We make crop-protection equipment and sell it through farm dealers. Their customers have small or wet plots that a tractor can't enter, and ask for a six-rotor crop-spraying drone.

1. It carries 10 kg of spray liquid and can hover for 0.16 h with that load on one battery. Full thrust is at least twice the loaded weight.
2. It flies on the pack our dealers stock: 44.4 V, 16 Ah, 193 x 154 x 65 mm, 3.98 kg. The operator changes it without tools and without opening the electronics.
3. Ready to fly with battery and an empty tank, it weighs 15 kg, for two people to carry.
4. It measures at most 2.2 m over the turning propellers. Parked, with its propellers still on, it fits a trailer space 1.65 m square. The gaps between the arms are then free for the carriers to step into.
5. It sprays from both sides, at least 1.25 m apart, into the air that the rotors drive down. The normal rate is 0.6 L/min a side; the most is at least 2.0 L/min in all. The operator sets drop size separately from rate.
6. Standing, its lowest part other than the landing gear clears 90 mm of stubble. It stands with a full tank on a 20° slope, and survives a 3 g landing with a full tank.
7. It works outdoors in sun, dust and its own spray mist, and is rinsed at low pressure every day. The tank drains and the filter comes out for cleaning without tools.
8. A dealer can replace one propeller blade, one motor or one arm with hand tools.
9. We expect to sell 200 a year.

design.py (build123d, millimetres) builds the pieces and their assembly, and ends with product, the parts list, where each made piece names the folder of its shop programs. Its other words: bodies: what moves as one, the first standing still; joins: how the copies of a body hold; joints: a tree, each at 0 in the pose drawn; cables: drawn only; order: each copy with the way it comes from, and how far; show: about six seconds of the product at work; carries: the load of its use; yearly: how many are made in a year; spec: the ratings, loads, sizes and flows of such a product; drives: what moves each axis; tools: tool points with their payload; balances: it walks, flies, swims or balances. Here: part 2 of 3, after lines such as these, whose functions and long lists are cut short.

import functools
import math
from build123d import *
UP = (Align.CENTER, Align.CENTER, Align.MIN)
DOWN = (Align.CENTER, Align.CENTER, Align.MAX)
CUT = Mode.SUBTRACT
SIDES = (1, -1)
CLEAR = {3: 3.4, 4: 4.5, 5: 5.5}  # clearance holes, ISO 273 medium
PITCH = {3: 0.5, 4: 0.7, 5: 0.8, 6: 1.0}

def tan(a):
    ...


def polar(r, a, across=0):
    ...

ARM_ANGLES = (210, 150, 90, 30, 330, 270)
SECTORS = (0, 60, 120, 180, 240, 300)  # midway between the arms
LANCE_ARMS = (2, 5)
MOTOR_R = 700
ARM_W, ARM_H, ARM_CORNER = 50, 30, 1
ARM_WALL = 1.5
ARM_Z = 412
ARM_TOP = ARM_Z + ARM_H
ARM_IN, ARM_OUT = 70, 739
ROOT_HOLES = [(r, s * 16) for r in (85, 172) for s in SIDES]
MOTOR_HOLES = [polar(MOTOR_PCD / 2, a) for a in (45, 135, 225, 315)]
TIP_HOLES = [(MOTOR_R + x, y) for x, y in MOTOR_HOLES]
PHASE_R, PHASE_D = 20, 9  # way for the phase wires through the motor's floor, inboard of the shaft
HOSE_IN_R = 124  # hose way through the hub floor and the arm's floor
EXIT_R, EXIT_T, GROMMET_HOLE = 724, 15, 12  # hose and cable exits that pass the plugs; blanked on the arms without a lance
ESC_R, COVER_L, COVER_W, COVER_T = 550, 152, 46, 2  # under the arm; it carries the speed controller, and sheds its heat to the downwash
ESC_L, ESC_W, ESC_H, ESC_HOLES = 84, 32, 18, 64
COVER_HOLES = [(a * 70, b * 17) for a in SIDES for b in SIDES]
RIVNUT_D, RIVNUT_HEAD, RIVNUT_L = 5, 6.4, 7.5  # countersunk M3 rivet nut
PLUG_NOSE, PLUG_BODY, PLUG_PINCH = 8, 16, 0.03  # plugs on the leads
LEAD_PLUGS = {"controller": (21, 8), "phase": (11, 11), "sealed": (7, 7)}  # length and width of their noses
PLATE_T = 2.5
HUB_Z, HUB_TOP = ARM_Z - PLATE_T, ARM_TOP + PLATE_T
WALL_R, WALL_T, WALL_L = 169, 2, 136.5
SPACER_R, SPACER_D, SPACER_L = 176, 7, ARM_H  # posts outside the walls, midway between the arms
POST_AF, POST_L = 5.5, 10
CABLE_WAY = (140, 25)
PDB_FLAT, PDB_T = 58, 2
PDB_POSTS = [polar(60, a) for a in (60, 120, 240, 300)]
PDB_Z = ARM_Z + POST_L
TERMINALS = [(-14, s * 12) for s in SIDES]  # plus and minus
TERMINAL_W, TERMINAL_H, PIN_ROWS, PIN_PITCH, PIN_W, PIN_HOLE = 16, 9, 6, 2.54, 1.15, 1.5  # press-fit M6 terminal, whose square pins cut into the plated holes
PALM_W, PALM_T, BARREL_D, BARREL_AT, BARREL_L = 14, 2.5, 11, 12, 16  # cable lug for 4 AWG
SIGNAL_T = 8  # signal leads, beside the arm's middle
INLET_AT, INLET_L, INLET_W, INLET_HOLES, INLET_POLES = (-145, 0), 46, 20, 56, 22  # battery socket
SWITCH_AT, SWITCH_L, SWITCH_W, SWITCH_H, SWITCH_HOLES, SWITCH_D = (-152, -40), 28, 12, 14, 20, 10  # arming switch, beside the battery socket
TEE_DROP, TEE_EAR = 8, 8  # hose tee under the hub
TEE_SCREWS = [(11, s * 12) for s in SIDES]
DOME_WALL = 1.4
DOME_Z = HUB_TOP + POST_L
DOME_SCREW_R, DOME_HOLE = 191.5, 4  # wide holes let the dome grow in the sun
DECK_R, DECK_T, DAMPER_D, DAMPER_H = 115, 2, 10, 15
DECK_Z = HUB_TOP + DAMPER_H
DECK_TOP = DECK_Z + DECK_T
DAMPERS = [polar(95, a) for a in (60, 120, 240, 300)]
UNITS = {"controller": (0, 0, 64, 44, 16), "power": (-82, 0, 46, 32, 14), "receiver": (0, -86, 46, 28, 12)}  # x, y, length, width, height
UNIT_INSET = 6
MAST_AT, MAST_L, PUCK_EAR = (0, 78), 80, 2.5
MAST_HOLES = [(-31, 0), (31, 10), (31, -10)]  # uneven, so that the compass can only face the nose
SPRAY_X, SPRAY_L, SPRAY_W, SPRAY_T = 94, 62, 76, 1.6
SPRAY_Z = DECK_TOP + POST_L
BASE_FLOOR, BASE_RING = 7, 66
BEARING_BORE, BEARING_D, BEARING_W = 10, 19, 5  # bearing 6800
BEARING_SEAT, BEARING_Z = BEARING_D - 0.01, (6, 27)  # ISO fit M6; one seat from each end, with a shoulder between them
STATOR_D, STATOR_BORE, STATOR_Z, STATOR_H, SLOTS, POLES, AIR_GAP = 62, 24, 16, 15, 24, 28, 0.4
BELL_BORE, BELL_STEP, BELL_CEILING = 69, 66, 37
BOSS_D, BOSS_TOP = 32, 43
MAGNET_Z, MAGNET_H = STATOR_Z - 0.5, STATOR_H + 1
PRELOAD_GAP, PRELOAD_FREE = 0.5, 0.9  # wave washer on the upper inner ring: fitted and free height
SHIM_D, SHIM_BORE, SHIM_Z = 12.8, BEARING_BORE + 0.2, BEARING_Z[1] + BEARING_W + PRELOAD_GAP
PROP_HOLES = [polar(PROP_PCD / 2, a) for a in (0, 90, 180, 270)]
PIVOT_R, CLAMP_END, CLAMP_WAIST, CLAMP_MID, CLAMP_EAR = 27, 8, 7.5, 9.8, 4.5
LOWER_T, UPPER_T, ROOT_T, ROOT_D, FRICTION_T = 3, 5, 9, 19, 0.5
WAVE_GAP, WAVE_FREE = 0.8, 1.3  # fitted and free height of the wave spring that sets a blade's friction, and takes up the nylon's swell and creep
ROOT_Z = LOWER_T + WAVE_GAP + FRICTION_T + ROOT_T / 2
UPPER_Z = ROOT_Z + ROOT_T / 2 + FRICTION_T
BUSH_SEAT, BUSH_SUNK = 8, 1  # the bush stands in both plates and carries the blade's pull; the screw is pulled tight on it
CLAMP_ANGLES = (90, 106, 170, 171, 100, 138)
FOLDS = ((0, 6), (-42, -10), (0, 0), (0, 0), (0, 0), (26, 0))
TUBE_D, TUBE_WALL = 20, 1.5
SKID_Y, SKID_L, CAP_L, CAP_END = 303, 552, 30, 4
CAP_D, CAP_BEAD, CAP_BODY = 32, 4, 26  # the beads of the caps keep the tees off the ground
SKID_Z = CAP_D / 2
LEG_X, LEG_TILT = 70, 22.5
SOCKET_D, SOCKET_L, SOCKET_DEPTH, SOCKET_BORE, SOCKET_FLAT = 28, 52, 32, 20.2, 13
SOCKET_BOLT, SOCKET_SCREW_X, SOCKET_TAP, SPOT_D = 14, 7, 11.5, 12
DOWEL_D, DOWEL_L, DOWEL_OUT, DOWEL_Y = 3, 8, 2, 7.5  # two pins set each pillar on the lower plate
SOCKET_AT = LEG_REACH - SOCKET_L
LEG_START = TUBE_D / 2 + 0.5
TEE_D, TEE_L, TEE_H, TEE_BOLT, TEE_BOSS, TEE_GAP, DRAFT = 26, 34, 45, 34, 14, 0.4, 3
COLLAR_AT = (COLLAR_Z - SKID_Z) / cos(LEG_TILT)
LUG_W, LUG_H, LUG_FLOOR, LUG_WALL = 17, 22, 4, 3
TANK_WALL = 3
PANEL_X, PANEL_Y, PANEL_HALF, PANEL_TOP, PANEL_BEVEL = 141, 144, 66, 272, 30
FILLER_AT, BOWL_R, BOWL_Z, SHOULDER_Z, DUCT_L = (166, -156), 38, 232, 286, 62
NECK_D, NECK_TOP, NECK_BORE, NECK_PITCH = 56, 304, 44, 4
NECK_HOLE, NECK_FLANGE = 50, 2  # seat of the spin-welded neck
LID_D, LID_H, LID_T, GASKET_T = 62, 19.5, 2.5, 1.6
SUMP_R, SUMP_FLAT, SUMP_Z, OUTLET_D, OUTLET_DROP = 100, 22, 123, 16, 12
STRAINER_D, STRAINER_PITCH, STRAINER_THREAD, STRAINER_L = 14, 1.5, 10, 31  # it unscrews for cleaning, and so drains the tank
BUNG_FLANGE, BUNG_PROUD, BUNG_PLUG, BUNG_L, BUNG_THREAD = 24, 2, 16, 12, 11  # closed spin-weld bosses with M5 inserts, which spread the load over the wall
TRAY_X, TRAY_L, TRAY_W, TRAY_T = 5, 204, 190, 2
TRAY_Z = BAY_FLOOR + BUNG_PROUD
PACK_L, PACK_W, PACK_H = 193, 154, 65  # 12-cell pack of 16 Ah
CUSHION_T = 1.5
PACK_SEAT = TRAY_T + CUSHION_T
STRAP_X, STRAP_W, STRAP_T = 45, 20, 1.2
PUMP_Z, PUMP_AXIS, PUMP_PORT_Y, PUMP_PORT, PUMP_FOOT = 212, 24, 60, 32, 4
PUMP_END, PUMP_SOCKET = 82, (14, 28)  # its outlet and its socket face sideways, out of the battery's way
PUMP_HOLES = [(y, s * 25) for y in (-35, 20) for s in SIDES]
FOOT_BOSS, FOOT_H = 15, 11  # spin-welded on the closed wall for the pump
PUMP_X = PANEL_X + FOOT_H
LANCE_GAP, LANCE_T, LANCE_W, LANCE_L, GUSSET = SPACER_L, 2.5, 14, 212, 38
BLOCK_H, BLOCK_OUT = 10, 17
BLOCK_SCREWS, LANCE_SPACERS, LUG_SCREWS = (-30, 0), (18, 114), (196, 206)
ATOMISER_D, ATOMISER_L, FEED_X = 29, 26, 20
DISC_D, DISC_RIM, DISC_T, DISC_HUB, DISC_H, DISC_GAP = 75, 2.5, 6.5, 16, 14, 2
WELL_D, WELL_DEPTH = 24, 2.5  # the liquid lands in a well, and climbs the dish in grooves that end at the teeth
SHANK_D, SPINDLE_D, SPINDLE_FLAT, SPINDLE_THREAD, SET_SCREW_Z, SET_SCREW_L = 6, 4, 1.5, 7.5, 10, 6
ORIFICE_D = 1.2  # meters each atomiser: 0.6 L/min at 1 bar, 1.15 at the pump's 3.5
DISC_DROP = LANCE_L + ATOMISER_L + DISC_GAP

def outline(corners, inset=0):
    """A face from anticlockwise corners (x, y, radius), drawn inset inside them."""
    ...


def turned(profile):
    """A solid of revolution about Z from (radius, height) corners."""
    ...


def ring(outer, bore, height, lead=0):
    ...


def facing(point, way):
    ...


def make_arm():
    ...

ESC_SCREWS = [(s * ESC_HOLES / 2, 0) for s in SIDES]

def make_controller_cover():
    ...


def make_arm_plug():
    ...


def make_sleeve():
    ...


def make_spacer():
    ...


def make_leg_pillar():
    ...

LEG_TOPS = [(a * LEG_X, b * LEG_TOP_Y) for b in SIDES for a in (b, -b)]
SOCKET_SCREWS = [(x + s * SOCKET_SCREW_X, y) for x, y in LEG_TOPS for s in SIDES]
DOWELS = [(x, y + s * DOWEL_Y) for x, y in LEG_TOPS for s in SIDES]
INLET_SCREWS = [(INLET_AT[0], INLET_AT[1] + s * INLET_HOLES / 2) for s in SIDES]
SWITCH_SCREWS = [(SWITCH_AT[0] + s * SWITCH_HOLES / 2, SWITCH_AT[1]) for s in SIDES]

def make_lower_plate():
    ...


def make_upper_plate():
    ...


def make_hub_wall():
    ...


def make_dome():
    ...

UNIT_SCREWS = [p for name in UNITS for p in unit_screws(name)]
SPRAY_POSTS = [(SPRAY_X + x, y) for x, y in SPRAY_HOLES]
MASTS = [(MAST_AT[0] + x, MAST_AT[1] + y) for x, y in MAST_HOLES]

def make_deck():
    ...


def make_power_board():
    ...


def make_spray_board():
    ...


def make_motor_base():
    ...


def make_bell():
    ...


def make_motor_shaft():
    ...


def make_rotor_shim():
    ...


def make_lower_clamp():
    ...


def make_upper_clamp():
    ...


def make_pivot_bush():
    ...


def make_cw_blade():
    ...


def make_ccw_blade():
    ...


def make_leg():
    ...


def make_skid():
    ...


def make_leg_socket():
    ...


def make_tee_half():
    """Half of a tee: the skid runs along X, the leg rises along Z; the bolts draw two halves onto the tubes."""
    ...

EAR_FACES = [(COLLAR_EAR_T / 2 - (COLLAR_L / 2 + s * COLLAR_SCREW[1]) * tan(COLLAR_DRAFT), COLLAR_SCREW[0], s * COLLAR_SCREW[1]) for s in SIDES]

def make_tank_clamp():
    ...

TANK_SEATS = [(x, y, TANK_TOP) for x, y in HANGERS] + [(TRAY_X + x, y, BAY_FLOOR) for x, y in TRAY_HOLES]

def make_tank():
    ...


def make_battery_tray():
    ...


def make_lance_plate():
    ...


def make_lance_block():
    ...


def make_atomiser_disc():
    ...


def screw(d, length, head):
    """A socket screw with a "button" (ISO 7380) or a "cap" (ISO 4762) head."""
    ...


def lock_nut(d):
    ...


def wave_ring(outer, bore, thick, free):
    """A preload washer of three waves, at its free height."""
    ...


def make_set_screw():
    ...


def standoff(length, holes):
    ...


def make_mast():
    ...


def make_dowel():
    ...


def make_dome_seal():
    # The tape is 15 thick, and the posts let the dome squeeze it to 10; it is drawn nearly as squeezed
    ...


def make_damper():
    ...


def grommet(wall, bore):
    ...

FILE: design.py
def make_wire_bush():
    """Lines the way through the motor's floor and the arm's roof; silicone seals the wires in it."""
    r, foot = PHASE_D / 2 + 0.02, -ARM_WALL - 1
    return turned([(r - 0.7, foot), (r - 0.3, foot), (r - 0.1, 0), (r, 1), (r, BASE_FLOOR), (r + 1.5, BASE_FLOOR), (r + 1.5, BASE_FLOOR + 1), (r - 0.7, BASE_FLOOR + 1)])


def make_rivet_nut():
    # Drawn without the bulb that setting raises behind the wall
    r, head = RIVNUT_D / 2, RIVNUT_HEAD / 2
    return turned([(1.5, 0), (head, 0), (r, head - r), (r, RIVNUT_L), (1.5, RIVNUT_L)])


def make_tank_boss():
    # Drawn as one with the blind steel insert that is moulded into it
    r, floor = BUNG_PLUG / 2, BUNG_PROUD - BUNG_THREAD
    return turned([(0, -BUNG_L), (r - 1, -BUNG_L), (r, -TANK_WALL), (r, 0), (BUNG_FLANGE / 2, 0), (BUNG_FLANGE / 2, BUNG_PROUD), (2.5, BUNG_PROUD), (2.5, floor), (0, floor)])


def make_pump_foot():
    # Drawn as one with the blind steel insert that is moulded into it
    return turned([(0, 0), (BUNG_FLANGE / 2, 0), (BUNG_FLANGE / 2, 2), (FOOT_BOSS / 2, 3), (FOOT_BOSS / 2, FOOT_H), (2.5, FOOT_H), (2.5, 2), (0, 2)])


def make_stator_core():
    tip = STATOR_D / 2
    with BuildPart() as core:
        with BuildSketch():
            Circle(tip)
            Circle(tip - 1.3, mode=CUT)
            with PolarLocations(tip, SLOTS, 180 / SLOTS):
                Rectangle(4, 1.8, mode=CUT)
            with PolarLocations(24, SLOTS):
                Rectangle(12.5, 2.8)
            Circle(19)
            Circle(STATOR_BORE / 2, mode=CUT)
        extrude(amount=STATOR_H)
    return core.part


def make_stator_winding():
    with BuildPart() as winding:
        with BuildSketch(Plane.YZ.offset(20)), Locations((0, STATOR_H / 2)):
            RectangleRounded(5, STATOR_H + 7, 2.2)
            Rectangle(2.8, STATOR_H, mode=CUT)
        coil = extrude(amount=9, mode=Mode.PRIVATE)
        with PolarLocations(0, SLOTS):
            add(coil)
        with Locations((0, 0, -4)):
            add(ring(47, 38, 2))  # the links between the coils
    return winding.part


def make_magnet_ring():
    inner, back = STATOR_D / 2 + AIR_GAP, BELL_STEP / 2 + 0.2
    with BuildPart() as rotor:
        with BuildSketch():
            Circle(BELL_BORE / 2 - 0.03)
            Circle(inner, mode=CUT)
            with PolarLocations(back - 1.5, POLES):
                Rectangle(3, 1.2, mode=CUT)
        extrude(amount=MAGNET_H)
    return rotor.part


def unit(length, width, height, holes):
    """A cased unit with M3 holes in its underside."""
    with BuildPart() as case:
        with BuildSketch():
            RectangleRounded(length, width, 3)
        extrude(amount=height)
        chamfer(case.edges().group_by(Axis.Z)[-1], 1)
        with Locations((holes / 2, 0), (-holes / 2, 0)):
            Cylinder(1.5, 6, align=UP, mode=CUT)
    return case.part


def keyed(length, width, grow=0):
    """The section of a plug: one end is round and the other flat, so that it goes in one way only."""
    with BuildSketch() as sketch:
        RectangleRounded(length + 2 * grow, width + 2 * grow, width / 2 + grow - 0.1)
        split(bisect_by=Plane.YZ.offset(length / 2 + grow - width / 8), keep=Keep.BOTTOM)
    return sketch.sketch


def lead_socket(name):
    """The room for a plug's nose, behind the mouth at the origin."""
    with BuildPart() as room:
        extrude(keyed(*LEAD_PLUGS[name]), -PLUG_NOSE)
    return room.part


def lead_plug(name):
    with BuildPart() as plug:
        extrude(keyed(*LEAD_PLUGS[name], 1.2), PLUG_BODY)
        extrude(keyed(*LEAD_PLUGS[name], PLUG_PINCH), 0.5 - PLUG_NOSE)
    return plug.part


ESC_SOCKETS = {name: Plane(origin=(s * ESC_L / 2, 0, ESC_H / 2), x_dir=(0, 1, 0), z_dir=(s, 0, 0)).location for name, s in (("controller", -1), ("phase", 1))}


def make_speed_controller():
    """Its flat face lies on the cover, with heat paste between them."""
    with BuildPart() as esc:
        add(unit(ESC_L, ESC_W, ESC_H, ESC_HOLES))
        for name, place in ESC_SOCKETS.items():
            with Locations(place):
                add(lead_socket(name), mode=CUT)
    return esc.part


def deck_unit(name, sockets):
    _, _, length, width, height = UNITS[name]
    with BuildPart() as part:
        add(unit(length, width, height, length - 2 * UNIT_INSET))
        with Locations(*[(x, y, height) for x, y in sockets]):
            Box(8, 4, 3, align=DOWN, mode=CUT)
    return part.part


PORT_R = (20, 22, 16, 20, 22, 16)
MOTOR_PORTS = [polar(r, a, SIGNAL_T) for r, a in zip(PORT_R, ARM_ANGLES)]
UNIT_PORTS = {"power": [(14, 0), (-8, 8), (6, -10), (6, 10)], "receiver": [(-3, 6), (-14, 6)]}
CONTROL_PORTS = {"power": (-26, -3), "receiver": (-3, -10), "satellite": (3, 10), "spray": (26, 3), "switch": (-24, -12)}


def make_satellite_unit():
    with BuildPart() as puck:
        Cylinder(26, 13, align=UP)
        fillet(puck.edges().group_by(Axis.Z)[-1], 7)
        with BuildSketch():
            for x, y in MAST_HOLES:
                SlotCenterPoint((x / 2, y / 2), (x, y), 8)
            with Locations(*MAST_HOLES):
                Circle(CLEAR[3] / 2, mode=CUT)
        extrude(amount=PUCK_EAR)
    return puck.part


INLET_KEY = (INLET_L - 4, INLET_W - 4)


def make_battery_socket():
    """Panel socket: its flange lies on the hub floor, its keyed mouth looks down."""
    with BuildPart() as socket:
        with BuildSketch(Plane.XY.offset(-PLATE_T - 1.5)):
            RectangleRounded(INLET_W, INLET_L, 2)
        extrude(amount=30)
        with BuildSketch():
            RectangleRounded(INLET_W, INLET_HOLES + 9, 3)
        extrude(amount=6)
        with Locations((0, INLET_HOLES / 2), (0, -INLET_HOLES / 2)):
            Cylinder(1.5, 6, align=UP, mode=CUT)
        with BuildSketch(Plane.XY.offset(-PLATE_T - 1.5)):
            add(keyed(*INLET_KEY), rotation=90)
        extrude(amount=14, mode=CUT)
    return socket.part


def make_arming_switch():
    """Panel switch: its flange lies on the hub floor, its button looks down."""
    with BuildPart() as switch:
        with BuildSketch():
            RectangleRounded(SWITCH_L, SWITCH_W, 3)
        extrude(amount=6)
        Cylinder(5.5, SWITCH_H, align=UP)
        Cylinder(SWITCH_D / 2 - 0.2, PLATE_T + 1, align=DOWN)
        Cylinder(3.5, PLATE_T + 5, align=DOWN)
        with Locations((SWITCH_HOLES / 2, 0), (-SWITCH_HOLES / 2, 0)):
            Cylinder(1.5, 6, align=UP, mode=CUT)
    return switch.part


def make_battery_plug():
    with BuildPart() as plug:
        with BuildSketch():
            RectangleRounded(INLET_W, INLET_L, 2)
        extrude(amount=-18)
        with BuildSketch():
            add(keyed(*INLET_KEY, PLUG_PINCH), rotation=90)
        extrude(amount=13.5)
    return plug.part


def make_power_terminal():
    with BuildPart() as terminal:
        Box(TERMINAL_W, TERMINAL_W, TERMINAL_H, align=UP)
        with GridLocations(PIN_PITCH, PIN_PITCH, PIN_ROWS, PIN_ROWS):
            Box(PIN_W, PIN_W, PDB_T + 1, align=DOWN)
        with Locations((0, 0, TERMINAL_H)):
            Cylinder(3, TERMINAL_H - 0.5, align=DOWN, mode=CUT)
    return terminal.part


def make_cable_lug():
    """As crimped on its lead, which leaves toward -X."""
    with BuildPart() as lug:
        with BuildSketch():
            SlotCenterPoint((-BARREL_AT / 2, 0), (0, 0), PALM_W)
            Circle(3.2, mode=CUT)
        extrude(amount=PALM_T)
        with Locations(facing((-BARREL_AT, 0, BARREL_D / 2), (-1, 0, 0))):
            Cylinder(BARREL_D / 2, BARREL_L, align=UP)
    return lug.part


def make_battery():
    with BuildPart() as pack:
        Box(PACK_L, PACK_W, PACK_H, align=UP)
        fillet(pack.edges().filter_by(Axis.X).group_by(Axis.Z)[-1], 10)
        fillet(pack.edges().group_by(Axis.X)[0].filter_by(lambda e: e.center().Z > 1) + pack.edges().group_by(Axis.X)[-1].filter_by(lambda e: e.center().Z > 1), 6)
    return pack.part


def make_cushion():
    with BuildPart() as pad:
        Box(PACK_L, PACK_W - 4, CUSHION_T, align=UP)
    return pad.part


def make_strap():
    loop = [(-PACK_W / 2, -PACK_SEAT, 0), (PACK_W / 2, -PACK_SEAT, 0), (PACK_W / 2, PACK_H, 10), (-PACK_W / 2, PACK_H, 10)]
    with BuildPart() as strap:
        with BuildSketch(Plane.YZ):
            add(outline(loop, -STRAP_T))
            add(outline(loop), mode=CUT)
        extrude(amount=STRAP_W / 2, both=True)
    return strap.part


def make_filler_neck():
    """The origin is the middle of its mouth."""
    r, seat = NECK_D / 2, SHOULDER_Z - NECK_TOP
    return turned([(NECK_BORE / 2, 0), (NECK_BORE / 2, seat - TANK_WALL), (NECK_HOLE / 2, seat - TANK_WALL), (NECK_HOLE / 2, seat), (LID_D / 2, seat), (LID_D / 2, seat + NECK_FLANGE), (r, seat + NECK_FLANGE), (r, 0)])


def make_filler_cap():
    r, top = LID_D / 2, GASKET_T + LID_T
    with BuildPart() as cap:
        add(turned([(NECK_D / 2, top - LID_H), (r, top - LID_H), (r, top - 1.5), (r - 1.5, top), (1, top), (1, GASKET_T), (NECK_D / 2, GASKET_T)]))
        with Locations((0, 0, top - LID_H)), PolarLocations(r + 0.9, 24):
            Cylinder(1.8, LID_H, align=UP, mode=CUT)
    return cap.part


def make_skid_cap():
    r, body, bore, mouth = CAP_D / 2, CAP_BODY / 2, TUBE_D / 2 - 0.5, CAP_END - CAP_L
    return turned([(0, CAP_END), (r - 4, CAP_END), (r - 1, CAP_END - 1.5), (r, 0), (r, -CAP_BEAD), (body + 0.5, -2 * CAP_BEAD), (body, mouth + 1), (body - 1, mouth), (bore, mouth), (bore, 0), (0, 0)])


HOSES = {"suction": (12, 8), "pressure": (8, 5), "lance": (6, 4)}  # outside and bore
HOSE_GRIP = 12  # depth of a push-in port


def port(size, body):
    """The room in a push-in port whose mouth is the origin, and the passage behind it."""
    outside, bore = HOSES[size]
    return turned([(0, 0), (0, -body), (bore / 2, -body), (bore / 2, -HOSE_GRIP), (outside / 2, -HOSE_GRIP), (outside / 2, 0)])


OUTLET_REACH, TEE_REACH = 26, 22
STRAINER_SEAT = Plane(origin=(-OUTLET_REACH, 0, -OUTLET_DROP), x_dir=(0, 0, 1), z_dir=(-1, 0, 0)).location


def make_tank_outlet():
    """A barrel under the sump: the strainer screws into one end, and the hose leaves the other."""
    with BuildPart() as outlet:
        add(turned([(0, TANK_WALL), (OUTLET_D / 2, TANK_WALL), (OUTLET_D / 2, 0), (16, 0), (16, -3), (9, -3), (9, -OUTLET_DROP), (0, -OUTLET_DROP)]))
        with Locations(STRAINER_SEAT):
            Cylinder(9.5, 2 * OUTLET_REACH, align=DOWN)
            Cylinder(STRAINER_D / 2, STRAINER_L, align=DOWN, mode=CUT)
        with Locations((0, 0, TANK_WALL)):
            Cylinder(5, OUTLET_DROP + TANK_WALL, align=DOWN, mode=CUT)
        with Locations(facing((OUTLET_REACH, 0, -OUTLET_DROP), (1, 0, 0))):
            add(port("suction", OUTLET_REACH), mode=CUT)
    return outlet.part


def make_strainer():
    """A threaded plug with a finger grip and a screen tube, whose open end reaches the end of its bore in the barrel."""
    r, top, tip = STRAINER_D / 2, GASKET_T + 8, 0.1 - STRAINER_L
    with BuildPart() as strainer:
        add(turned([(0, top), (9, top), (10, top - 1), (10, GASKET_T), (r, GASKET_T), (r, -STRAINER_THREAD), (5, -STRAINER_THREAD), (5, tip), (4, tip), (4, -STRAINER_THREAD), (0, -STRAINER_THREAD)]))
        with Locations((0, 0, top)), PolarLocations(11, 8):
            Cylinder(2, 6, align=DOWN, mode=CUT)
        with Locations((0, 0, tip + 2)), PolarLocations(0, 2, 0, 180):
            Box(STRAINER_D, 4, STRAINER_L - STRAINER_THREAD - 4, align=UP, mode=CUT)  # the windows, without their mesh
    return strainer.part


def make_hose_tee():
    with BuildPart() as tee:
        Cylinder(5.5, 2 * TEE_REACH, rotation=(90, 0, 0))
        with Locations(facing((-5.5, 0, 0), (1, 0, 0))):
            Cylinder(6.5, TEE_REACH + 17.5, align=UP)
        with BuildSketch(Plane.XY.offset(TEE_DROP)):
            with Locations((TEE_SCREWS[0][0] - 4, 0)):
                RectangleRounded(16, 2 * TEE_SCREWS[0][1] + 8, 3)
            with Locations(*TEE_SCREWS):
                Circle(CLEAR[3] / 2, mode=CUT)
        extrude(amount=-TEE_EAR)
        with Locations(facing((TEE_REACH + 12, 0, 0), (1, 0, 0))):
            add(port("pressure", TEE_REACH + 14), mode=CUT)
        with Locations(*[facing((0, s * TEE_REACH, 0), (0, s, 0)) for s in SIDES]):
            add(port("lance", TEE_REACH), mode=CUT)
    return tee.part


def pump_rotor(play):
    """Rotor, shaft and eccentric along Z, which is the pump's Y."""
    gap = 10 * play
    with BuildPart() as rotor:
        add(turned([(0, -42), (3 + play, -42), (3 + play, -28 - gap), (13 + gap, -28 - gap), (13 + gap, 12 + gap), (3 + play, 12 + gap), (3 + play, 46 + play), (0, 46 + play)]))
        with Locations((0 if play else 1.5, 0, 38)):
            Cylinder(10 + gap if play else 8.5, 8 + 2 * gap)
    return rotor.part


PUMP_PLUG = facing((PUMP_AXIS, *PUMP_SOCKET), (0, 1, 0))


def make_pump():
    with BuildPart() as pump:
        with BuildSketch(Plane.YZ), Locations((-5, 0)):
            RectangleRounded(76, 62, 5)
        extrude(amount=PUMP_FOOT)
        with Locations((PUMP_AXIS / 2, -5, 0)):
            Box(PUMP_AXIS, 66, 20)
        with Locations(facing((PUMP_AXIS, -42, 0), (0, 1, 0))):
            Cylinder(19, 74, align=UP)
        with BuildSketch(Plane.XZ.offset(-30)), Locations((PUMP_AXIS + 1, 0)):
            RectangleRounded(44, 44, 7)
        extrude(amount=-42)
        inlet, outlet = facing((PUMP_AXIS, PUMP_PORT_Y, -PUMP_PORT), (0, 0, -1)), facing((PUMP_AXIS, PUMP_END, 0), (0, 1, 0))
        with Locations(inlet, outlet):
            Cylinder(9, HOSE_GRIP, align=DOWN)
        with Locations((PUMP_AXIS, PUMP_SOCKET[0] - 10, 0)):
            Box(12, 20, PUMP_SOCKET[1] + 6, align=UP)
        with Locations(PUMP_PLUG):
            add(lead_socket("sealed"), mode=CUT)
        with Locations(*[facing((0, y, z), (1, 0, 0)) for y, z in PUMP_HOLES]):
            Cylinder(CLEAR[5] / 2, PUMP_FOOT, align=UP, mode=CUT)
        with Locations(inlet):
            add(port("suction", PUMP_PORT + 4), mode=CUT)
        with Locations(outlet):
            add(port("pressure", PUMP_END - PUMP_PORT_Y), mode=CUT)
        with Locations(Pos(PUMP_AXIS, 0, 0) * Rot(-90, 0, 0)):
            add(pump_rotor(0.05), mode=CUT)
    return pump.part


FEED_TOP, SPINDLE_TOP, DRIP_X, SPOUT_L = 6, -4, 8, 3.3
ATOMISER_LUG = LANCE_L - LUG_SCREWS[0] + 11
ATOMISER_PLUG = Pos(0, -7, ATOMISER_LUG)
SPINDLE_END = -ATOMISER_L - DISC_GAP - DISC_H - SPINDLE_THREAD


def make_atomiser_motor():
    """Its lug lies between the lance plates; the origin is level with their lower ends."""
    with BuildPart() as motor:
        Cylinder(ATOMISER_D / 2, ATOMISER_L, align=DOWN)
        chamfer(motor.edges().group_by(Axis.Z)[0], 2)
        Box(LANCE_W, LANCE_GAP, ATOMISER_LUG, align=UP)
        with Locations(ATOMISER_PLUG):
            add(lead_socket("sealed"), mode=CUT)
        with Locations((DRIP_X, 0, -ATOMISER_L)):
            Cylinder(2.5, SPOUT_L, align=DOWN)
        with Locations((FEED_X, 0, FEED_TOP)):
            Cylinder(5, FEED_TOP + 21, align=DOWN)
        with Locations((FEED_X - 5, 0, -11)):
            Box(10, 8, 20)
        with Locations(facing((FEED_X, 0, FEED_TOP), (0, 0, 1))):
            add(port("lance", FEED_TOP + 19), mode=CUT)
        with Locations(facing((FEED_X, 0, -17), (-1, 0, 0))):
            Cylinder(1.8, FEED_X - DRIP_X, align=UP, mode=CUT)
        with Locations((DRIP_X, 0, -15)):
            Cylinder(1.8, ATOMISER_L - 15 + SPOUT_L - 1, align=DOWN, mode=CUT)
            Cylinder(ORIFICE_D / 2, ATOMISER_L, align=DOWN, mode=CUT)
        with Locations((0, 0, SPINDLE_TOP)):
            Cylinder(SHANK_D / 2 + 0.03, ATOMISER_L, align=DOWN, mode=CUT)
        with Locations(*[facing((0, s * LANCE_GAP / 2, LANCE_L - z), (0, s, 0)) for z in LUG_SCREWS for s in SIDES]):
            Cylinder(1.5, 8, align=DOWN, mode=CUT)
    return motor.part


def make_atomiser_spindle():
    """The disc lies between its shoulder and a lock nut, and a set screw on the flat drives it."""
    top = -ATOMISER_L - DISC_GAP
    with BuildPart() as spindle:
        add(turned([(0, SPINDLE_END), (SPINDLE_D / 2 - 0.5, SPINDLE_END), (SPINDLE_D / 2, SPINDLE_END + 0.5), (SPINDLE_D / 2, top - WELL_DEPTH), (SHANK_D / 2, top - WELL_DEPTH), (SHANK_D / 2, SPINDLE_TOP), (0, SPINDLE_TOP)]))
        with Locations((SPINDLE_FLAT + 1, 0, top - SET_SCREW_Z)):
            Box(2, SPINDLE_D, 5, mode=CUT)
    return spindle.part


def hose(size, corners):
    """A hose along corners (x, y, z, bend radius)."""
    points = [Vector(*c[:3]) for c in corners]
    edges, at = [], points[0]
    for before, here, after, (*_, radius) in zip(points, points[1:], points[2:], corners[1:]):
        a, b = (here - before).normalized(), (after - here).normalized()
        run = radius * tan(a.get_angle(b) / 2)
        edges += [Edge.make_line(at, here - a * run), Edge.make_tangent_arc(here - a * run, a, here + b * run)]
        at = here + b * run
    path = Wire(edges + [Edge.make_line(at, points[-1])])
    with BuildPart() as part:
        with BuildSketch(Plane(origin=points[0], z_dir=points[1] - points[0])):
            Circle(HOSES[size][0] / 2)
            Circle(HOSES[size][1] / 2, mode=CUT)
        sweep(path=path)
    return part.part


PORT_X, TEE_Z = PUMP_X + PUMP_AXIS, HUB_Z - TEE_DROP


def make_suction_hose():
    z = SUMP_Z - OUTLET_DROP
    return hose("suction", [(OUTLET_REACH - HOSE_GRIP, 0, z, 0), (60, 0, z, 60), (PORT_X, PUMP_PORT_Y, z, 45), (PORT_X, PUMP_PORT_Y, PUMP_Z - PUMP_PORT + HOSE_GRIP, 0)])


def make_pressure_hose():
    """It rises beside the bay's mouth, and crosses to the tee above the battery."""
    side, high = PUMP_END + 40, TEE_Z - 18
    return hose("pressure", [(PORT_X, PUMP_END - HOSE_GRIP, PUMP_Z, 0), (PORT_X, side, PUMP_Z, 30), (PORT_X, side, high, 30), (120, 0, high, 30), (65, 0, TEE_Z, 30), (TEE_REACH, 0, TEE_Z, 0)])


def make_lance_hose():
    """From the tee, in through the hub floor, along the arm (X) and down the lance."""
    high, feed = ARM_Z + 23, (MOTOR_R + FEED_X, 0)
    return hose("lance", [(TEE_REACH - HOSE_GRIP, 0, TEE_Z, 0), (40, 0, TEE_Z, 40), (80, 0, TEE_Z - 6, 40), (HOSE_IN_R, 0, TEE_Z - 6, 15), (HOSE_IN_R, 0, high, 15), (200, 0, high, 100), (480, 19, high, 100),
                          (EXIT_R - 22, 19, high, 15), (EXIT_R, EXIT_T, high, 15), (EXIT_R, EXIT_T, 395, 60), (EXIT_R + 13, 6, 315, 200), (*feed, 240, 60), (*feed, ARM_Z - LANCE_L + FEED_TOP - HOSE_GRIP, 0)])


# ---------------------------------------------------------------- places

FLIP = Rot(180, 0, 0)
ARMS = [Rot(0, 0, a) * Pos(0, 0, ARM_Z) for a in ARM_ANGLES]
CONTROLLERS = [arm * Pos(ESC_R, 0, 0) for arm in ARMS]
MOTORS = [arm * Pos(MOTOR_R, 0, ARM_H) for arm in ARMS]
ROTORS = [motor * Rot(0, 0, clamp - a) for motor, clamp, a in zip(MOTORS, CLAMP_ANGLES, ARM_ANGLES)]
CLAMPS = [rotor * Pos(0, 0, BOSS_TOP) for rotor in ROTORS]
PIVOTS = [clamp * Rot(0, 0, a) * Pos(PIVOT_R, 0, 0) for clamp in CLAMPS for a in (0, 180)]
BLADES = [pivot * Pos(0, 0, ROOT_Z) * Rot(0, 0, fold) for pivot, fold in zip(PIVOTS, sum(FOLDS, ()))]
LANCES = [ARMS[k] * Pos(MOTOR_R, 0, 0) for k in LANCE_ARMS]
ATOMISERS = [lance * Pos(0, 0, -LANCE_L) for lance in LANCES]
SKIDS = [Rot(0, 0, a) * Pos(0, SKID_Y, SKID_Z) * Rot(LEG_TILT, 0, 0) for a in (0, 180)]
LEGS = [skid * Pos(s * LEG_X, 0, 0) for skid in SKIDS for s in SIDES]
COLLARS = [leg * Pos(0, 0, COLLAR_AT) for leg in LEGS]
TRAY = Pos(TRAY_X, 0, TRAY_Z)
PUMP = Pos(PUMP_X, 0, PUMP_Z)
PUMP_FEET = [facing((PANEL_X, y, PUMP_Z + z), (1, 0, 0)) for y, z in PUMP_HOLES]
FILLER = Pos(*FILLER_AT, NECK_TOP)
STRAINER = Pos(0, 0, SUMP_Z) * STRAINER_SEAT
PDB_TOP = PDB_Z + PDB_T
DOME_SCREWS = [polar(DOME_SCREW_R, a) for a in SECTORS]
SPACERS = [polar(SPACER_R, a) for a in SECTORS]
CROSS_BOLTS = ((0, TEE_BOSS), (TEE_BOLT, TEE_BOSS), (SOCKET_AT + SOCKET_BOLT, SOCKET_FLAT))
LANCE_SCREWS = [(x, BLOCK_H / 2) for x in BLOCK_SCREWS] + [(0, z) for z in LANCE_SPACERS + LUG_SCREWS]


def on(points, z, turn=Location()):
    return [Pos(x, y, z) * turn for x, y in points]


if __name__ == "__main__":
    arm, arm_plug, cover, sleeve, spacer, hub_wall = make_arm(), make_arm_plug(), make_controller_cover(), make_sleeve(), make_spacer(), make_hub_wall()
    base, bell, shaft, shim = make_motor_base(), make_bell(), make_motor_shaft(), make_rotor_shim()
    lower_clamp, upper_clamp, bush, cw_blade, ccw_blade = make_lower_clamp(), make_upper_clamp(), make_pivot_bush(), make_cw_blade(), make_ccw_blade()
    leg, skid, leg_socket, tee_half, tank_clamp = make_leg(), make_skid(), make_leg_socket(), make_tee_half(), make_tank_clamp()
    lance_plate, lance_block, disc = make_lance_plate(), make_lance_block(), make_atomiser_disc()
    core, winding, magnet_ring, esc = make_stator_core(), make_stator_winding(), make_magnet_ring(), make_speed_controller()
    outer_ring, inner_ring = ring(BEARING_D, 13.3, BEARING_W), ring(12.9, BEARING_BORE, BEARING_W)
    shaft_washer, disc_washer, friction_washer = ring(12, 6.4, 1.6), ring(9, 4.3, 0.8), ring(16, 8.1, FRICTION_T)
    preload_washer, wave_washer = wave_ring(SHIM_D, SHIM_BORE, 0.2, PRELOAD_FREE), wave_ring(16, 8.4, 0.15, WAVE_FREE)
    pillar, dowel, post, mast, damper = make_leg_pillar(), make_dowel(), standoff(POST_L, POST_L), make_mast(), make_damper()
    terminal, cable_lug, controller_plug, phase_plug, sealed_plug = make_power_terminal(), make_cable_lug(), lead_plug("controller"), lead_plug("phase"), lead_plug("sealed")
    arm_grommet, cable_grommet, blank_grommet, hub_grommet, hose_grommet = grommet(ARM_WALL, 6), grommet(ARM_WALL, 4), grommet(ARM_WALL, 0), grommet(PLATE_T, 4), grommet(PLATE_T + ARM_WALL, 6)
    wire_bush, rivet_nut, boss, foot, strap, skid_cap, lance_hose = make_wire_bush(), make_rivet_nut(), make_tank_boss(), make_pump_foot(), make_strap(), make_skid_cap(), make_lance_hose()
    atomiser, spindle, set_screw = make_atomiser_motor(), make_atomiser_spindle(), make_set_screw()
    m3x6, m3x8, m3x16, m4x20, m4x35, m5x12, m5x45, m6x10 = (screw(d, length, "button") for d, length in ((3, 6), (3, 8), (3, 16), (4, 20), (4, 35), (5, 12), (5, 45), (6, 10)))
    cap_m3x8, cap_m4x45 = screw(3, 8, "cap"), screw(4, 45, "cap")
    nut_m3, nut_m4, nut_m5 = lock_nut(3), lock_nut(4), lock_nut(5)

    assembly = Compound(children=[
        Pos(0, 0, HUB_Z) * make_lower_plate(),  # Lower hub plate-1
        Pos(0, 0, ARM_TOP) * make_upper_plate(),  # Upper hub plate-1
        *[Rot(0, 0, a) * Pos(WALL_R, 0, ARM_Z + ARM_H / 2) * Plane.YZ.location * hub_wall for a in SECTORS],  # Hub wall
        *[p * spacer for p in on(SPACERS, ARM_Z)],  # Hub spacer
        *[p * m3x8 for p in on(SPACERS, HUB_Z, FLIP) + on(SPACERS, HUB_TOP) + on(INLET_SCREWS + SWITCH_SCREWS, HUB_Z, FLIP)],  # Hub screw, thread lock
        Pos(*CABLE_WAY, HUB_Z) * hub_grommet,  # Hub grommet-1
        *[p * arm for p in ARMS[:2]],  # Red arm
        *[p * arm for p in ARMS[2:]],  # Black arm
        *[p * Pos(ARM_OUT, 0, ARM_H / 2) * Plane.YZ.location * arm_plug for p in ARMS],  # Arm plug
        *[p * Pos(x, y, 0) * sleeve for p in ARMS for x, y in ROOT_HOLES + TIP_HOLES],  # Sleeve
        *[p * Pos(x, y, ARM_H + PLATE_T) * m5x45 for p in ARMS for x, y in ROOT_HOLES],  # Root bolt
        *[p * Pos(x, y, -PLATE_T) * FLIP * nut_m5 for p in ARMS for x, y in ROOT_HOLES],  # Root nut
        *[p * esc for p in CONTROLLERS],  # Speed controller
        *[p * ESC_SOCKETS["controller"] * controller_plug for p in CONTROLLERS],  # Controller plug
        *[p * ESC_SOCKETS["phase"] * phase_plug for p in CONTROLLERS],  # Phase plug
        *[p * Pos(0, 0, -COVER_T) * cover for p in CONTROLLERS[:2]],  # Red controller cover
        *[p * Pos(0, 0, -COVER_T) * cover for p in CONTROLLERS[2:]],  # Black controller cover
        *[p * Pos(x, y, 0) * rivet_nut for p in CONTROLLERS for x, y in COVER_HOLES],  # Rivet nut
        *[p * Pos(x, y, -COVER_T) * FLIP * m3x8 for p in CONTROLLERS for x, y in COVER_HOLES],  # Cover screw, nylon patch
        *[p * Pos(x, y, -COVER_T) * FLIP * m3x6 for p in CONTROLLERS for x, y in ESC_SCREWS],  # Controller screw, thread lock
        *[p * base for p in MOTORS],  # Motor base
        *[p * Pos(-PHASE_R, 0, 0) * wire_bush for p in MOTORS],  # Wire bush
        *[p * Pos(0, 0, z) * outer_ring for p in MOTORS for z in BEARING_Z],  # Bearing outer ring, sealed both sides
        *[p * Pos(0, 0, z) * inner_ring for p in ROTORS for z in BEARING_Z],  # Bearing inner ring, sealed both sides
        *[p * Pos(0, 0, STATOR_Z) * core for p in MOTORS],  # Motor stator
        *[p * Pos(0, 0, STATOR_Z) * winding for p in MOTORS],  # Motor winding
        *[p * bell for p in ROTORS],  # Motor bell
        *[p * Pos(0, 0, MAGNET_Z) * magnet_ring for p in ROTORS],  # Motor magnet ring
        *[p * shaft for p in ROTORS],  # Motor shaft
        *[p * Pos(0, 0, SHIM_Z) * shim for p in ROTORS],  # Rotor shim
        *[p * Pos(0, 0, SHIM_Z - (PRELOAD_GAP + PRELOAD_FREE) / 2) * preload_washer for p in ROTORS],  # Bearing wave washer
        *[p * Pos(0, 0, BEARING_Z[0] - 1.6) * shaft_washer for p in ROTORS],  # Shaft washer
        *[p * Pos(0, 0, BEARING_Z[0] - 1.6) * FLIP * m6x10 for p in ROTORS],  # Shaft screw, thread lock
        *[p * Pos(x, y, -ARM_H) * FLIP * m4x35 for k, p in enumerate(MOTORS) if k not in LANCE_ARMS for x, y in MOTOR_HOLES],  # Motor screw, thread lock
        *[p * Pos(x, y, -BLOCK_H) * FLIP * cap_m4x45 for p in LANCES for x, y in MOTOR_HOLES],  # Long motor screw, thread lock
        *[p * lower_clamp for p in CLAMPS],  # Lower clamp plate
        *[p * Pos(0, 0, UPPER_Z) * upper_clamp for p in CLAMPS],  # Upper clamp plate
        *[p * Pos(x, y, LOWER_T) * cap_m3x8 for p in CLAMPS for x, y in PROP_HOLES],  # Clamp screw, thread lock
        *[p * Pos(0, 0, LOWER_T - BUSH_SUNK) * bush for p in PIVOTS],  # Pivot bush
        *[p * Pos(0, 0, LOWER_T + (WAVE_GAP - WAVE_FREE) / 2) * wave_washer for p in PIVOTS],  # Pivot wave washer
        *[p * Pos(0, 0, z) * friction_washer for p in PIVOTS for z in (LOWER_T + WAVE_GAP, UPPER_Z - FRICTION_T)],  # Friction washer
        *[p * FLIP * m4x20 for p in PIVOTS],  # Pivot screw, thread lock
        *[p * cw_blade for k, p in enumerate(BLADES) if k // 2 % 2 == 0],  # Propeller blade CW
        *[p * ccw_blade for k, p in enumerate(BLADES) if k // 2 % 2 == 1],  # Propeller blade CCW
        Pos(0, 0, DOME_Z) * make_dome(),  # Dome-1
        Pos(0, 0, HUB_TOP) * make_dome_seal(),  # Dome seal-1
        *[p * post for p in on(DOME_SCREWS, HUB_TOP) + on(PDB_POSTS, ARM_Z) + on(SPRAY_POSTS, DECK_TOP)],  # Post
        *[p * m3x6 for p in on(DOME_SCREWS, ARM_TOP, FLIP) + on(PDB_POSTS, HUB_Z, FLIP) + on(SPRAY_POSTS, DECK_Z, FLIP)],  # Post screw, nylon patch
        *[p * m3x6 for p in on(DOME_SCREWS, DOME_Z + DOME_WALL)],  # Dome screw, nylon patch

        *[p * m3x6 for p in on(PDB_POSTS, PDB_TOP) + on(SPRAY_POSTS, SPRAY_Z + SPRAY_T)],  # Board screw, nylon patch
        Pos(0, 0, PDB_Z) * make_power_board(),  # Power distribution board-1
        *[p * terminal for p in on(TERMINALS, PDB_TOP)],  # Power terminal
        *[p * cable_lug for p in on(TERMINALS, PDB_TOP + TERMINAL_H)],  # Cable lug
        *[p * m6x10 for p in on(TERMINALS, PDB_TOP + TERMINAL_H + PALM_T)],  # Terminal screw, nylon patch
        Pos(SPRAY_X, 0, SPRAY_Z) * make_spray_board(),  # Spray board-1
        Pos(0, 0, DECK_Z) * make_deck(),  # Deck-1
        *[p * damper for p in on(DAMPERS, HUB_TOP)],  # Damper
        *[p * m3x6 for p in on(DAMPERS, ARM_TOP, FLIP) + on(DAMPERS, DECK_TOP) + on(UNIT_SCREWS + MASTS, DECK_Z, FLIP)],  # Deck screw, nylon patch
        Pos(*UNITS["controller"][:2], DECK_TOP) * deck_unit("controller", MOTOR_PORTS + list(CONTROL_PORTS.values())),  # Flight controller-1
        Pos(*UNITS["power"][:2], DECK_TOP) * deck_unit("power", UNIT_PORTS["power"]),  # Power module-1
        Pos(*UNITS["receiver"][:2], DECK_TOP) * deck_unit("receiver", UNIT_PORTS["receiver"]),  # Radio receiver-1
        *[p * mast for p in on(MASTS, DECK_TOP)],  # Mast
        *[p * m3x8 for p in on(MASTS, DECK_TOP + MAST_L + PUCK_EAR)],  # Compass screw, nylon patch
        Pos(*MAST_AT, DECK_TOP + MAST_L) * make_satellite_unit(),  # Satellite unit-1
        Pos(*INLET_AT, ARM_Z) * make_battery_socket(),  # Battery socket-1
        Pos(*INLET_AT, HUB_Z - 1.5) * make_battery_plug(),  # Battery plug-1
        Pos(*SWITCH_AT, ARM_Z) * make_arming_switch(),  # Arming switch-1
        *[p * Pos(0, 0, LEG_START) * leg for p in LEGS],  # Leg
        *[p * skid for p in SKIDS],  # Skid
        *[p * Rot(0, s * 90, 0) * Pos(0, 0, SKID_L / 2) * skid_cap for p in SKIDS for s in SIDES],  # Skid cap
        *[p * Pos(0, 0, SOCKET_AT) * leg_socket for p in LEGS],  # Leg socket
        *[p * pillar for p in on(LEG_TOPS, ARM_Z)],  # Leg pillar
        *[p * dowel for p in on(DOWELS, ARM_Z - DOWEL_OUT)],  # Pillar pin
        *[p * m5x45 for p in on(SOCKET_SCREWS, HUB_TOP)],  # Socket screw, thread lock
        *[p * Rot(0, 0, a) * tee_half for p in LEGS for a in (0, 180)],  # Tee half
        *[p * facing((0, y, z), (0, 1, 0)) * m4x35 for p in LEGS for z, y in CROSS_BOLTS],  # Cross bolt
        *[p * facing((0, -y, z), (0, -1, 0)) * nut_m4 for p in LEGS for z, y in CROSS_BOLTS],  # Cross nut
        *[p * tank_clamp for p in COLLARS],  # Tank clamp
        *[p * facing((-x, y, z), (-1, 0, 0)) * m3x16 for p in COLLARS for x, y, z in EAR_FACES],  # Pinch screw
        *[p * facing(at, (1, 0, 0)) * nut_m3 for p in COLLARS for at in EAR_FACES],  # Pinch nut
        Location() * make_tank(),  # Tank-1
        *[Pos(at) * boss for at in TANK_SEATS],  # Tank boss
        *[p * foot for p in PUMP_FEET],  # Pump foot
        *[p * m5x12 for p in [Pos(x, y, z + BUNG_PROUD + grip) for (x, y, z), grip in zip(TANK_SEATS, [LUG_FLOOR] * 4 + [TRAY_T] * 4)] + [p * Pos(0, 0, FOOT_H + PUMP_FOOT) for p in PUMP_FEET]],  # Tank screw, thread lock
        FILLER * make_filler_neck(),  # Filler neck-1
        FILLER * make_filler_cap(),  # Filler cap-1
        FILLER * ring(NECK_D, NECK_BORE + 1, 2),  # Cap gasket-1
        Pos(0, 0, SUMP_Z) * make_tank_outlet(),  # Tank outlet-1
        STRAINER * make_strainer(),  # Strainer-1
        STRAINER * ring(19, STRAINER_D, 2),  # Strainer gasket-1
        TRAY * make_battery_tray(),  # Battery tray-1
        TRAY * Pos(0, 0, TRAY_T) * make_cushion(),  # Battery pad-1
        TRAY * Pos(0, 0, PACK_SEAT) * make_battery(),  # Battery-1
        *[TRAY * Pos(s * STRAP_X, 0, PACK_SEAT) * strap for s in SIDES],  # Battery strap
        PUMP * make_pump(),  # Pump-1
        PUMP * Pos(PUMP_AXIS, 0, 0) * Rot(-90, 0, 0) * pump_rotor(0),  # Pump rotor-1
        *[p * sealed_plug for p in [place * ATOMISER_PLUG for place in ATOMISERS] + [PUMP * PUMP_PLUG]],  # Sealed plug
        Pos(0, 0, TEE_Z) * make_hose_tee(),  # Hose tee-1
        *[p * m3x16 for p in on(TEE_SCREWS, ARM_Z)],  # Tee screw
        *[p * nut_m3 for p in on(TEE_SCREWS, HUB_Z - TEE_EAR, FLIP)],  # Tee nut
        *[ARMS[k] * Pos(HOSE_IN_R, 0, -PLATE_T) * hose_grommet for k in LANCE_ARMS],  # Hose grommet
        Location() * make_suction_hose(),  # Suction hose-1
        Location() * make_pressure_hose(),  # Pressure hose-1
        *[Rot(0, 0, ARM_ANGLES[k]) * lance_hose for k in LANCE_ARMS],  # Lance hose
        *[ARMS[k] * Pos(EXIT_R, EXIT_T, 0) * arm_grommet for k in LANCE_ARMS],  # Arm grommet
        *[ARMS[k] * Pos(EXIT_R, -EXIT_T, 0) * cable_grommet for k in LANCE_ARMS],  # Cable grommet
        *[p * Pos(EXIT_R, s * EXIT_T, 0) * blank_grommet for k, p in enumerate(ARMS) if k not in LANCE_ARMS for s in SIDES],  # Blanking grommet
        *[p * lance_block for p in LANCES],  # Lance block
        *[p * Pos(0, y, 0) * Plane.XZ.location * lance_plate for p in LANCES for y in (LANCE_GAP / 2 + LANCE_T, -LANCE_GAP / 2)],  # Lance plate
        *[p * facing((0, -LANCE_GAP / 2, -z), (0, 1, 0)) * spacer for p in LANCES for z in LANCE_SPACERS],  # Lance spacer
        *[p * facing((x, s * (LANCE_GAP / 2 + LANCE_T), -z), (0, s, 0)) * m3x8 for p in LANCES for s in SIDES for x, z in LANCE_SCREWS],  # Lance screw, thread lock
        *[p * atomiser for p in ATOMISERS],  # Atomiser motor
        *[p * spindle for p in ATOMISERS],  # Atomiser spindle
        *[p * Pos(0, 0, -DISC_DROP) * disc for p in LANCES],  # Atomiser disc
        *[p * facing((SPINDLE_FLAT + SET_SCREW_L, 0, -DISC_DROP - SET_SCREW_Z), (1, 0, 0)) * set_screw for p in LANCES],  # Set screw, nylon patch
        *[p * Pos(0, 0, -DISC_DROP - DISC_H) * FLIP * disc_washer for p in LANCES],  # Disc washer
        *[p * Pos(0, 0, -DISC_DROP - DISC_H - 0.8) * FLIP * nut_m4 for p in LANCES],  # Disc nut
    ])


# ---------------------------------------------------------------- product


def copies(name, count, group=0):
    """The names of one group of count copies."""
    return [f"{name}-{group * count + n + 1}" for n in range(count)]


def thread(d, start, end, male=False, pitch=None):
    return {"male": male, "d": d, "pitch": pitch or PITCH[d], "from": list(start), "to": list(end)}


def point(place, *at):
    return [round(v, 3) for v in (place * Pos(*at)).position]


def way(place, *direction):
    return [round(v, 5) for v in ((place * Pos(*direction)).position - place.position).normalized()]


def put(names, direction, travel, place=Location()):
    return {"put": [names] if isinstance(names, str) else names, "from": way(place, *direction), "travel": travel}


def cable(d, finish, stations, place=Location()):
    return {"d": d, "finish": finish, "through": [["frame", point(place, *at), way(place, *heading)] for at, heading in stations]}


def made(folder, material, finish, **more):
    return {"folder": folder, "material": material, "finish": finish, **more}


def bought(name, finish, material, grams, **more):
    return {"bought": name, "finish": finish, "material": material, "grams": grams, **more}


def standard(name, finish="stainless steel"):
    return {"bought": name, "finish": finish}


def unit_threads(span):
    return [thread(3, (s * span / 2, 0, 0), (s * span / 2, 0, 6)) for s in SIDES]


ALU, HARD_ALU, BLACK, RED = "aluminium 6061-T6", "aluminium 7075-T6", "#18181b anodised", "#b0202c anodised"
X, Y, Z, BELOW = (1, 0, 0), (0, 1, 0), (0, 0, 1), (0, 0, -1)
STATOR_KIT = "frameless outrunner motor 6215, 24N28P, 170 rpm/V, 44.4 V, 60 A peak"
PUMP_UNIT = "diaphragm pump with brushless motor, driver and check valves, 44.4 V 60 W, 5 L/min, bypass at 3.5 bar, push-in ports"
ATOMISER_UNIT = "sealed brushless atomiser motor with driver, 44.4 V 40 W, 10000 rpm, with push-in feed, anti-drip valve, 1.2 mm orifice and M3 inserts"

PIECES = {
    "Lower hub plate": made("lower_plate", HARD_ALU, BLACK),
    "Upper hub plate": made("upper_plate", HARD_ALU, BLACK),
    "Hub wall": made("hub_wall", ALU, BLACK),
    "Hub spacer": made("spacer", ALU, BLACK),
    "Lance spacer": made("spacer", ALU, BLACK),
    "Red arm": made("arm", ALU, RED),
    "Black arm": made("arm", ALU, BLACK),
    "Arm plug": made("arm_plug", "TPU", "black plastic"),
    "Red controller cover": made("controller_cover", ALU, RED),
    "Black controller cover": made("controller_cover", ALU, BLACK),
    "Sleeve": made("sleeve", ALU, "aluminium"),
    "Dome": made("dome", "ASA", "gloss black plastic"),
    "Deck": made("deck", "phenolic laminate", "dark grey plastic"),
    "Power distribution board": made("power_board", "FR4", "green plastic"),
    "Spray board": made("spray_board", "FR4", "green plastic"),
    "Motor base": made("motor_base", ALU, RED, threads=[thread(4, (x, y, 0), (x, y, BASE_FLOOR)) for x, y in MOTOR_HOLES]),
    "Motor bell": made("bell", ALU, BLACK),
    "Motor shaft": made("motor_shaft", "stainless steel 420", "stainless steel"),
    "Rotor shim": made("rotor_shim", ALU, "aluminium"),
    "Lower clamp plate": made("lower_clamp", ALU, RED),
    "Upper clamp plate": made("upper_clamp", ALU, RED),
    "Pivot bush": made("pivot_bush", "stainless steel 303", "stainless steel"),
    "Propeller blade CW": made("cw_blade", "PA6-GF30", "#58595b plastic"),
    "Propeller blade CCW": made("ccw_blade", "PA6-GF30", "#58595b plastic"),
    "Leg": made("leg", HARD_ALU, BLACK),
    "Skid": made("skid", HARD_ALU, BLACK),
    "Leg socket": made("leg_socket", ALU, BLACK),
    "Leg pillar": made("leg_pillar", ALU, BLACK),
    "Tee half": made("tee_half", "PA6-GF30", "black plastic"),
    "Tank clamp": made("tank_clamp", "PA6-GF30", "black plastic"),
    "Tank": made("tank", "HDPE", "#e6e4dc plastic"),
    "Battery tray": made("battery_tray", ALU, BLACK),
    "Lance plate": made("lance_plate", HARD_ALU, BLACK),
    "Lance block": made("lance_block", ALU, BLACK),
    "Atomiser disc": made("atomiser_disc", "acetal (POM)", "#e3d9a8 plastic"),
    "Motor stator": bought(STATOR_KIT, "dark grey steel", "electrical steel M270-35A", 120),
    "Motor winding": bought(STATOR_KIT, "copper", "copper", 65),
    "Motor magnet ring": bought(STATOR_KIT, "steel", "mild steel S235", 68),
    # Ordered as 6800-2RS, with a rubber seal on both sides
    "Bearing outer ring, sealed both sides": standard("BEARING 6800", "steel"),
    "Bearing inner ring, sealed both sides": standard("BEARING 6800", "steel"),
    "Speed controller": bought("potted sensorless speed controller with sockets, 6 to 12 cells, 80 A", BLACK, ALU, 95, threads=unit_threads(ESC_HOLES)),
    "Controller plug": bought("keyed plug 60 V 90 A with two signal pins", "yellow plastic", "PA6", 9),
    "Phase plug": bought("keyed round three-pole plug 60 A", "yellow plastic", "PA6", 6),
    "Sealed plug": bought("keyed M8 plug, three poles, 60 V 4 A, IP67", "black plastic", "TPU", 4),
    "Power terminal": bought("press-fit M6 terminal, 36 pins, 350 A, 500 A for seconds", "tin", "brass C360", 19, threads=[thread(6, (0, 0, TERMINAL_H), (0, 0, 0.5))]),
    "Cable lug": bought("crimp cable lug 4 AWG, M6", "tin", "copper", 9),
    "Flight controller": bought("spraying flight controller with gyroscopes, accelerometers, barometer and arming-switch input, 5 V 3 W, M3 inserts", "grey plastic", "ABS", 60, threads=unit_threads(UNITS["controller"][2] - 2 * UNIT_INSET)),
    "Power module": bought("power module with voltage sensing, 60 V in, 5 V 3 A out", BLACK, ALU, 35, threads=unit_threads(UNITS["power"][2] - 2 * UNIT_INSET)),
    "Radio receiver": bought("2.4 GHz radio receiver, 5 V 0.5 W, M3 inserts", "black plastic", "ABS", 16, threads=unit_threads(UNITS["receiver"][2] - 2 * UNIT_INSET)),
    "Satellite unit": bought("GNSS receiver and compass with three ears, 5 V 0.5 W", "white plastic", "ABS", 35),
    "Mast": bought("aluminium hexagon standoff M3x80", "aluminium", ALU, 5.5, threads=[thread(3, (0, 0, 0), (0, 0, 8)), thread(3, (0, 0, MAST_L), (0, 0, MAST_L - 8))]),
    "Post": bought("aluminium hexagon standoff M3x10", BLACK, ALU, 0.5, threads=[thread(3, (0, 0, 0), (0, 0, POST_L))]),
    "Damper": bought("bobbin mount 10x15 with two M3 steel inserts", "blue rubber", "silicone", 2.5, threads=[thread(3, (0, 0, 0), (0, 0, 5.5)), thread(3, (0, 0, DAMPER_H), (0, 0, DAMPER_H - 5.5))]),
    # Two 6-cell packs in series under one sleeve, with one pair of leads
    "Battery": bought("lithium-polymer battery 12S 44.4 V 16 Ah, 15C and 30C for seconds, with protection and thermistor", "black plastic", "PVC", 3980),
    "Battery pad": bought("self-adhesive anti-slip battery pad 1.5 mm", "black rubber", "silicone foam", 15),
    "Battery strap": bought("hook-and-loop strap 20 mm", "black fabric", "fabric", 12),
    "Battery socket": bought("keyed anti-spark panel socket 60 V 250 A, 500 A for seconds, M3 inserts", "black plastic", "PA6-GF30 V0", 48, threads=[thread(3, (0, s * INLET_HOLES / 2, 0), (0, s * INLET_HOLES / 2, 6)) for s in SIDES]),
    "Battery plug": bought("keyed anti-spark plug 60 V 250 A, 500 A for seconds", "black plastic", "PA6-GF30 V0", 42),
    "Arming switch": bought("sealed latching panel switch, IP67, with flange and two M3 inserts", "red plastic", "PA6", 8, threads=unit_threads(SWITCH_HOLES)),
    "Pump": bought(PUMP_UNIT, "black plastic", "PP-GF30", 300),
    "Pump rotor": bought(PUMP_UNIT, "stainless steel", "stainless steel 420", 88),
    "Atomiser motor": bought(ATOMISER_UNIT, "black plastic", "PP-GF30", 75, threads=[thread(3, (0, s * LANCE_GAP / 2, LANCE_L - z), (0, s * (LANCE_GAP / 2 - 8), LANCE_L - z)) for z in LUG_SCREWS for s in SIDES]),
    "Atomiser spindle": bought(ATOMISER_UNIT, "stainless steel", "stainless steel 304", 8, threads=[thread(SPINDLE_D, (0, 0, SPINDLE_END), (0, 0, SPINDLE_END + SPINDLE_THREAD), True)]),
    "Filler neck": bought("spin-weld tank neck 56x4", "#e6e4dc plastic", "HDPE", 20, threads=[thread(NECK_D, (0, 0, 0), (0, 0, SHOULDER_Z + NECK_FLANGE - NECK_TOP), True, NECK_PITCH)]),
    "Filler cap": bought("vented tank cap 56x4", "#e8dfc8 plastic", "PP", 18, threads=[thread(NECK_D, (0, 0, GASKET_T + LID_T - LID_H), (0, 0, 0), False, NECK_PITCH)]),
    "Cap gasket": bought("flat gasket 56x45x2, FKM", "black rubber", "rubber FKM", 3),
    "Tank outlet": bought("spin-weld tank outlet with M14x1.5 strainer barrel, 12 mm push-in port", "white plastic", "HDPE", 10,
                          threads=[thread(STRAINER_D, (-OUTLET_REACH, 0, -OUTLET_DROP), (STRAINER_THREAD + 2 - OUTLET_REACH, 0, -OUTLET_DROP), False, STRAINER_PITCH)]),
    "Strainer": bought("screw-in strainer M14x1.5, 50 mesh", "black plastic", "PP", 5, threads=[thread(STRAINER_D, (0, 0, -STRAINER_THREAD), (0, 0, GASKET_T), True, STRAINER_PITCH)]),
    "Strainer gasket": bought("flat gasket 19x14x2, FKM", "black rubber", "rubber FKM", 0.5),
    "Dome seal": bought("self-adhesive closed-cell EPDM sponge tape 12x15", "black rubber", "foam", 25),
    "Hose tee": bought("push-in tee 6-8-6 with two mounting holes", "black plastic", "acetal (POM)", 13),
    "Suction hose": bought("polyurethane hose 12x8", "clear", "TPU", 18, tube=12),
    "Pressure hose": bought("polyurethane hose 8x5", "clear", "TPU", 12, tube=8),
    "Lance hose": bought("polyurethane hose 6x4", "clear", "TPU", 18, tube=6),
    "Tank boss": bought("closed spin-weld plug 16 with flange 24 and blind M5 insert", "#e6e4dc plastic", "HDPE", 6, threads=[thread(5, (0, 0, BUNG_PROUD), (0, 0, BUNG_PROUD - BUNG_THREAD))]),
    "Pump foot": bought("spin-weld boss with blind M5 insert", "white plastic", "HDPE", 5, threads=[thread(5, (0, 0, FOOT_H), (0, 0, 2))]),
    "Rivet nut": bought("countersunk rivet nut M3, aluminium", "aluminium", "aluminium 5052-H32", 0.3, threads=[thread(3, (0, 0, 0), (0, 0, RIVNUT_L))]),
    "Skid cap": bought("rubber tube foot 20 with bead 32", "black rubber", "rubber EPDM", 13),
    "Wire bush": bought("flanged nylon cable bush 9x7.6x10.5", "black plastic", "PA6", 0.3),
    "Arm grommet": bought("grommet 6x12x1.5", "black rubber", "rubber EPDM", 0.5),
    "Cable grommet": bought("slit strain-relief grommet 4x12x1.5", "black rubber", "rubber EPDM", 0.6),
    "Blanking grommet": bought("blanking grommet 12x1.5", "black rubber", "rubber EPDM", 0.6),
    "Hub grommet": bought("slit strain-relief grommet 4x12x2.5", "black rubber", "rubber EPDM", 0.7),
    "Hose grommet": bought("grommet 6x12x4", "black rubber", "rubber EPDM", 0.7),
    "Bearing wave washer": bought("three-wave preload washer 10.2x12.8x0.2, 0.9 free, 20 N at 0.5", "steel", "stainless spring steel 301", 0.1, flexible=True),
    "Pivot wave washer": bought("three-wave preload washer 8.4x16x0.15, 1.3 free, 45 N at 0.8", "steel", "stainless spring steel 301", 0.2, flexible=True),
    "Pillar pin": standard("ISO2338 3x8"),
    "Disc washer": standard("ISO7089 M4"),
    "Disc nut": standard("ISO10511 M4"),
    "Terminal screw, nylon patch": standard("ISO7380 M6x10"),
    "Compass screw, nylon patch": standard("ISO7380 M3x8"),
    "Cover screw, nylon patch": standard("ISO7380 M3x8", "blackened stainless steel"),
    "Friction washer": bought("nylon shim washer 8.1x16x0.5", "black plastic", "PA6", 0.1),
    "Shaft washer": standard("ISO7089 M6"),
    "Shaft screw, thread lock": standard("ISO7380 M6x10"),
    "Root bolt": standard("ISO7380 M5x45", "blackened stainless steel"),
    "Root nut": standard("ISO7040 M5", "blackened stainless steel"),
    "Hub screw, thread lock": standard("ISO7380 M3x8"),
    "Controller screw, thread lock": standard("ISO7380 M3x6", "blackened stainless steel"),
    "Motor screw, thread lock": standard("ISO7380 M4x35", "blackened stainless steel"),
    "Long motor screw, thread lock": standard("ISO4762 M4x45", "blackened stainless steel"),
    "Clamp screw, thread lock": standard("ISO4762 M3x8"),
    "Pivot screw, thread lock": standard("ISO7380 M4x20", "blackened stainless steel"),
    "Post screw, nylon patch": standard("ISO7380 M3x6"),
    "Dome screw, nylon patch": standard("ISO7380 M3x6", "blackened stainless steel"),
    "Board screw, nylon patch": standard("ISO7380 M3x6"),
    "Deck screw, nylon patch": standard("ISO7380 M3x6"),
    "Socket screw, thread lock": standard("ISO7380 M5x45", "blackened stainless steel"),
    "Cross bolt": standard("ISO7380 M4x35", "blackened stainless steel"),
    "Cross nut": standard("ISO10511 M4", "blackened stainless steel"),
    "Pinch screw": standard("ISO7380 M3x16", "blackened stainless steel"),
    "Pinch nut": standard("ISO10511 M3", "blackened stainless steel"),
    "Tank screw, thread lock": standard("ISO7380 M5x12"),
    "Tee screw": standard("ISO7380 M3x16", "blackened stainless steel"),
    "Tee nut": standard("ISO10511 M3", "blackened stainless steel"),
    "Lance screw, thread lock": standard("ISO7380 M3x8"),
    "Set screw, nylon patch": standard("ISO4026 M3x6"),
}

ARM_NAMES = copies("Red arm", 2) + copies("Black arm", 4)
COVER_NAMES = copies("Red controller cover", 2) + copies("Black controller cover", 4)
BLADE_NAMES = [f"Propeller blade {'CCW' if k // 2 % 2 else 'CW'}-{k // 4 * 2 + k % 2 + 1}" for k in range(12)]
BLADE_JOINTS = [f"blade {k // 2 + 1}{'ab'[k % 2]}" for k in range(12)]
bodies, joins, joints, drives, airframe, propellers = {"frame": ["Lower hub plate-1"]}, [], [], [], [], []
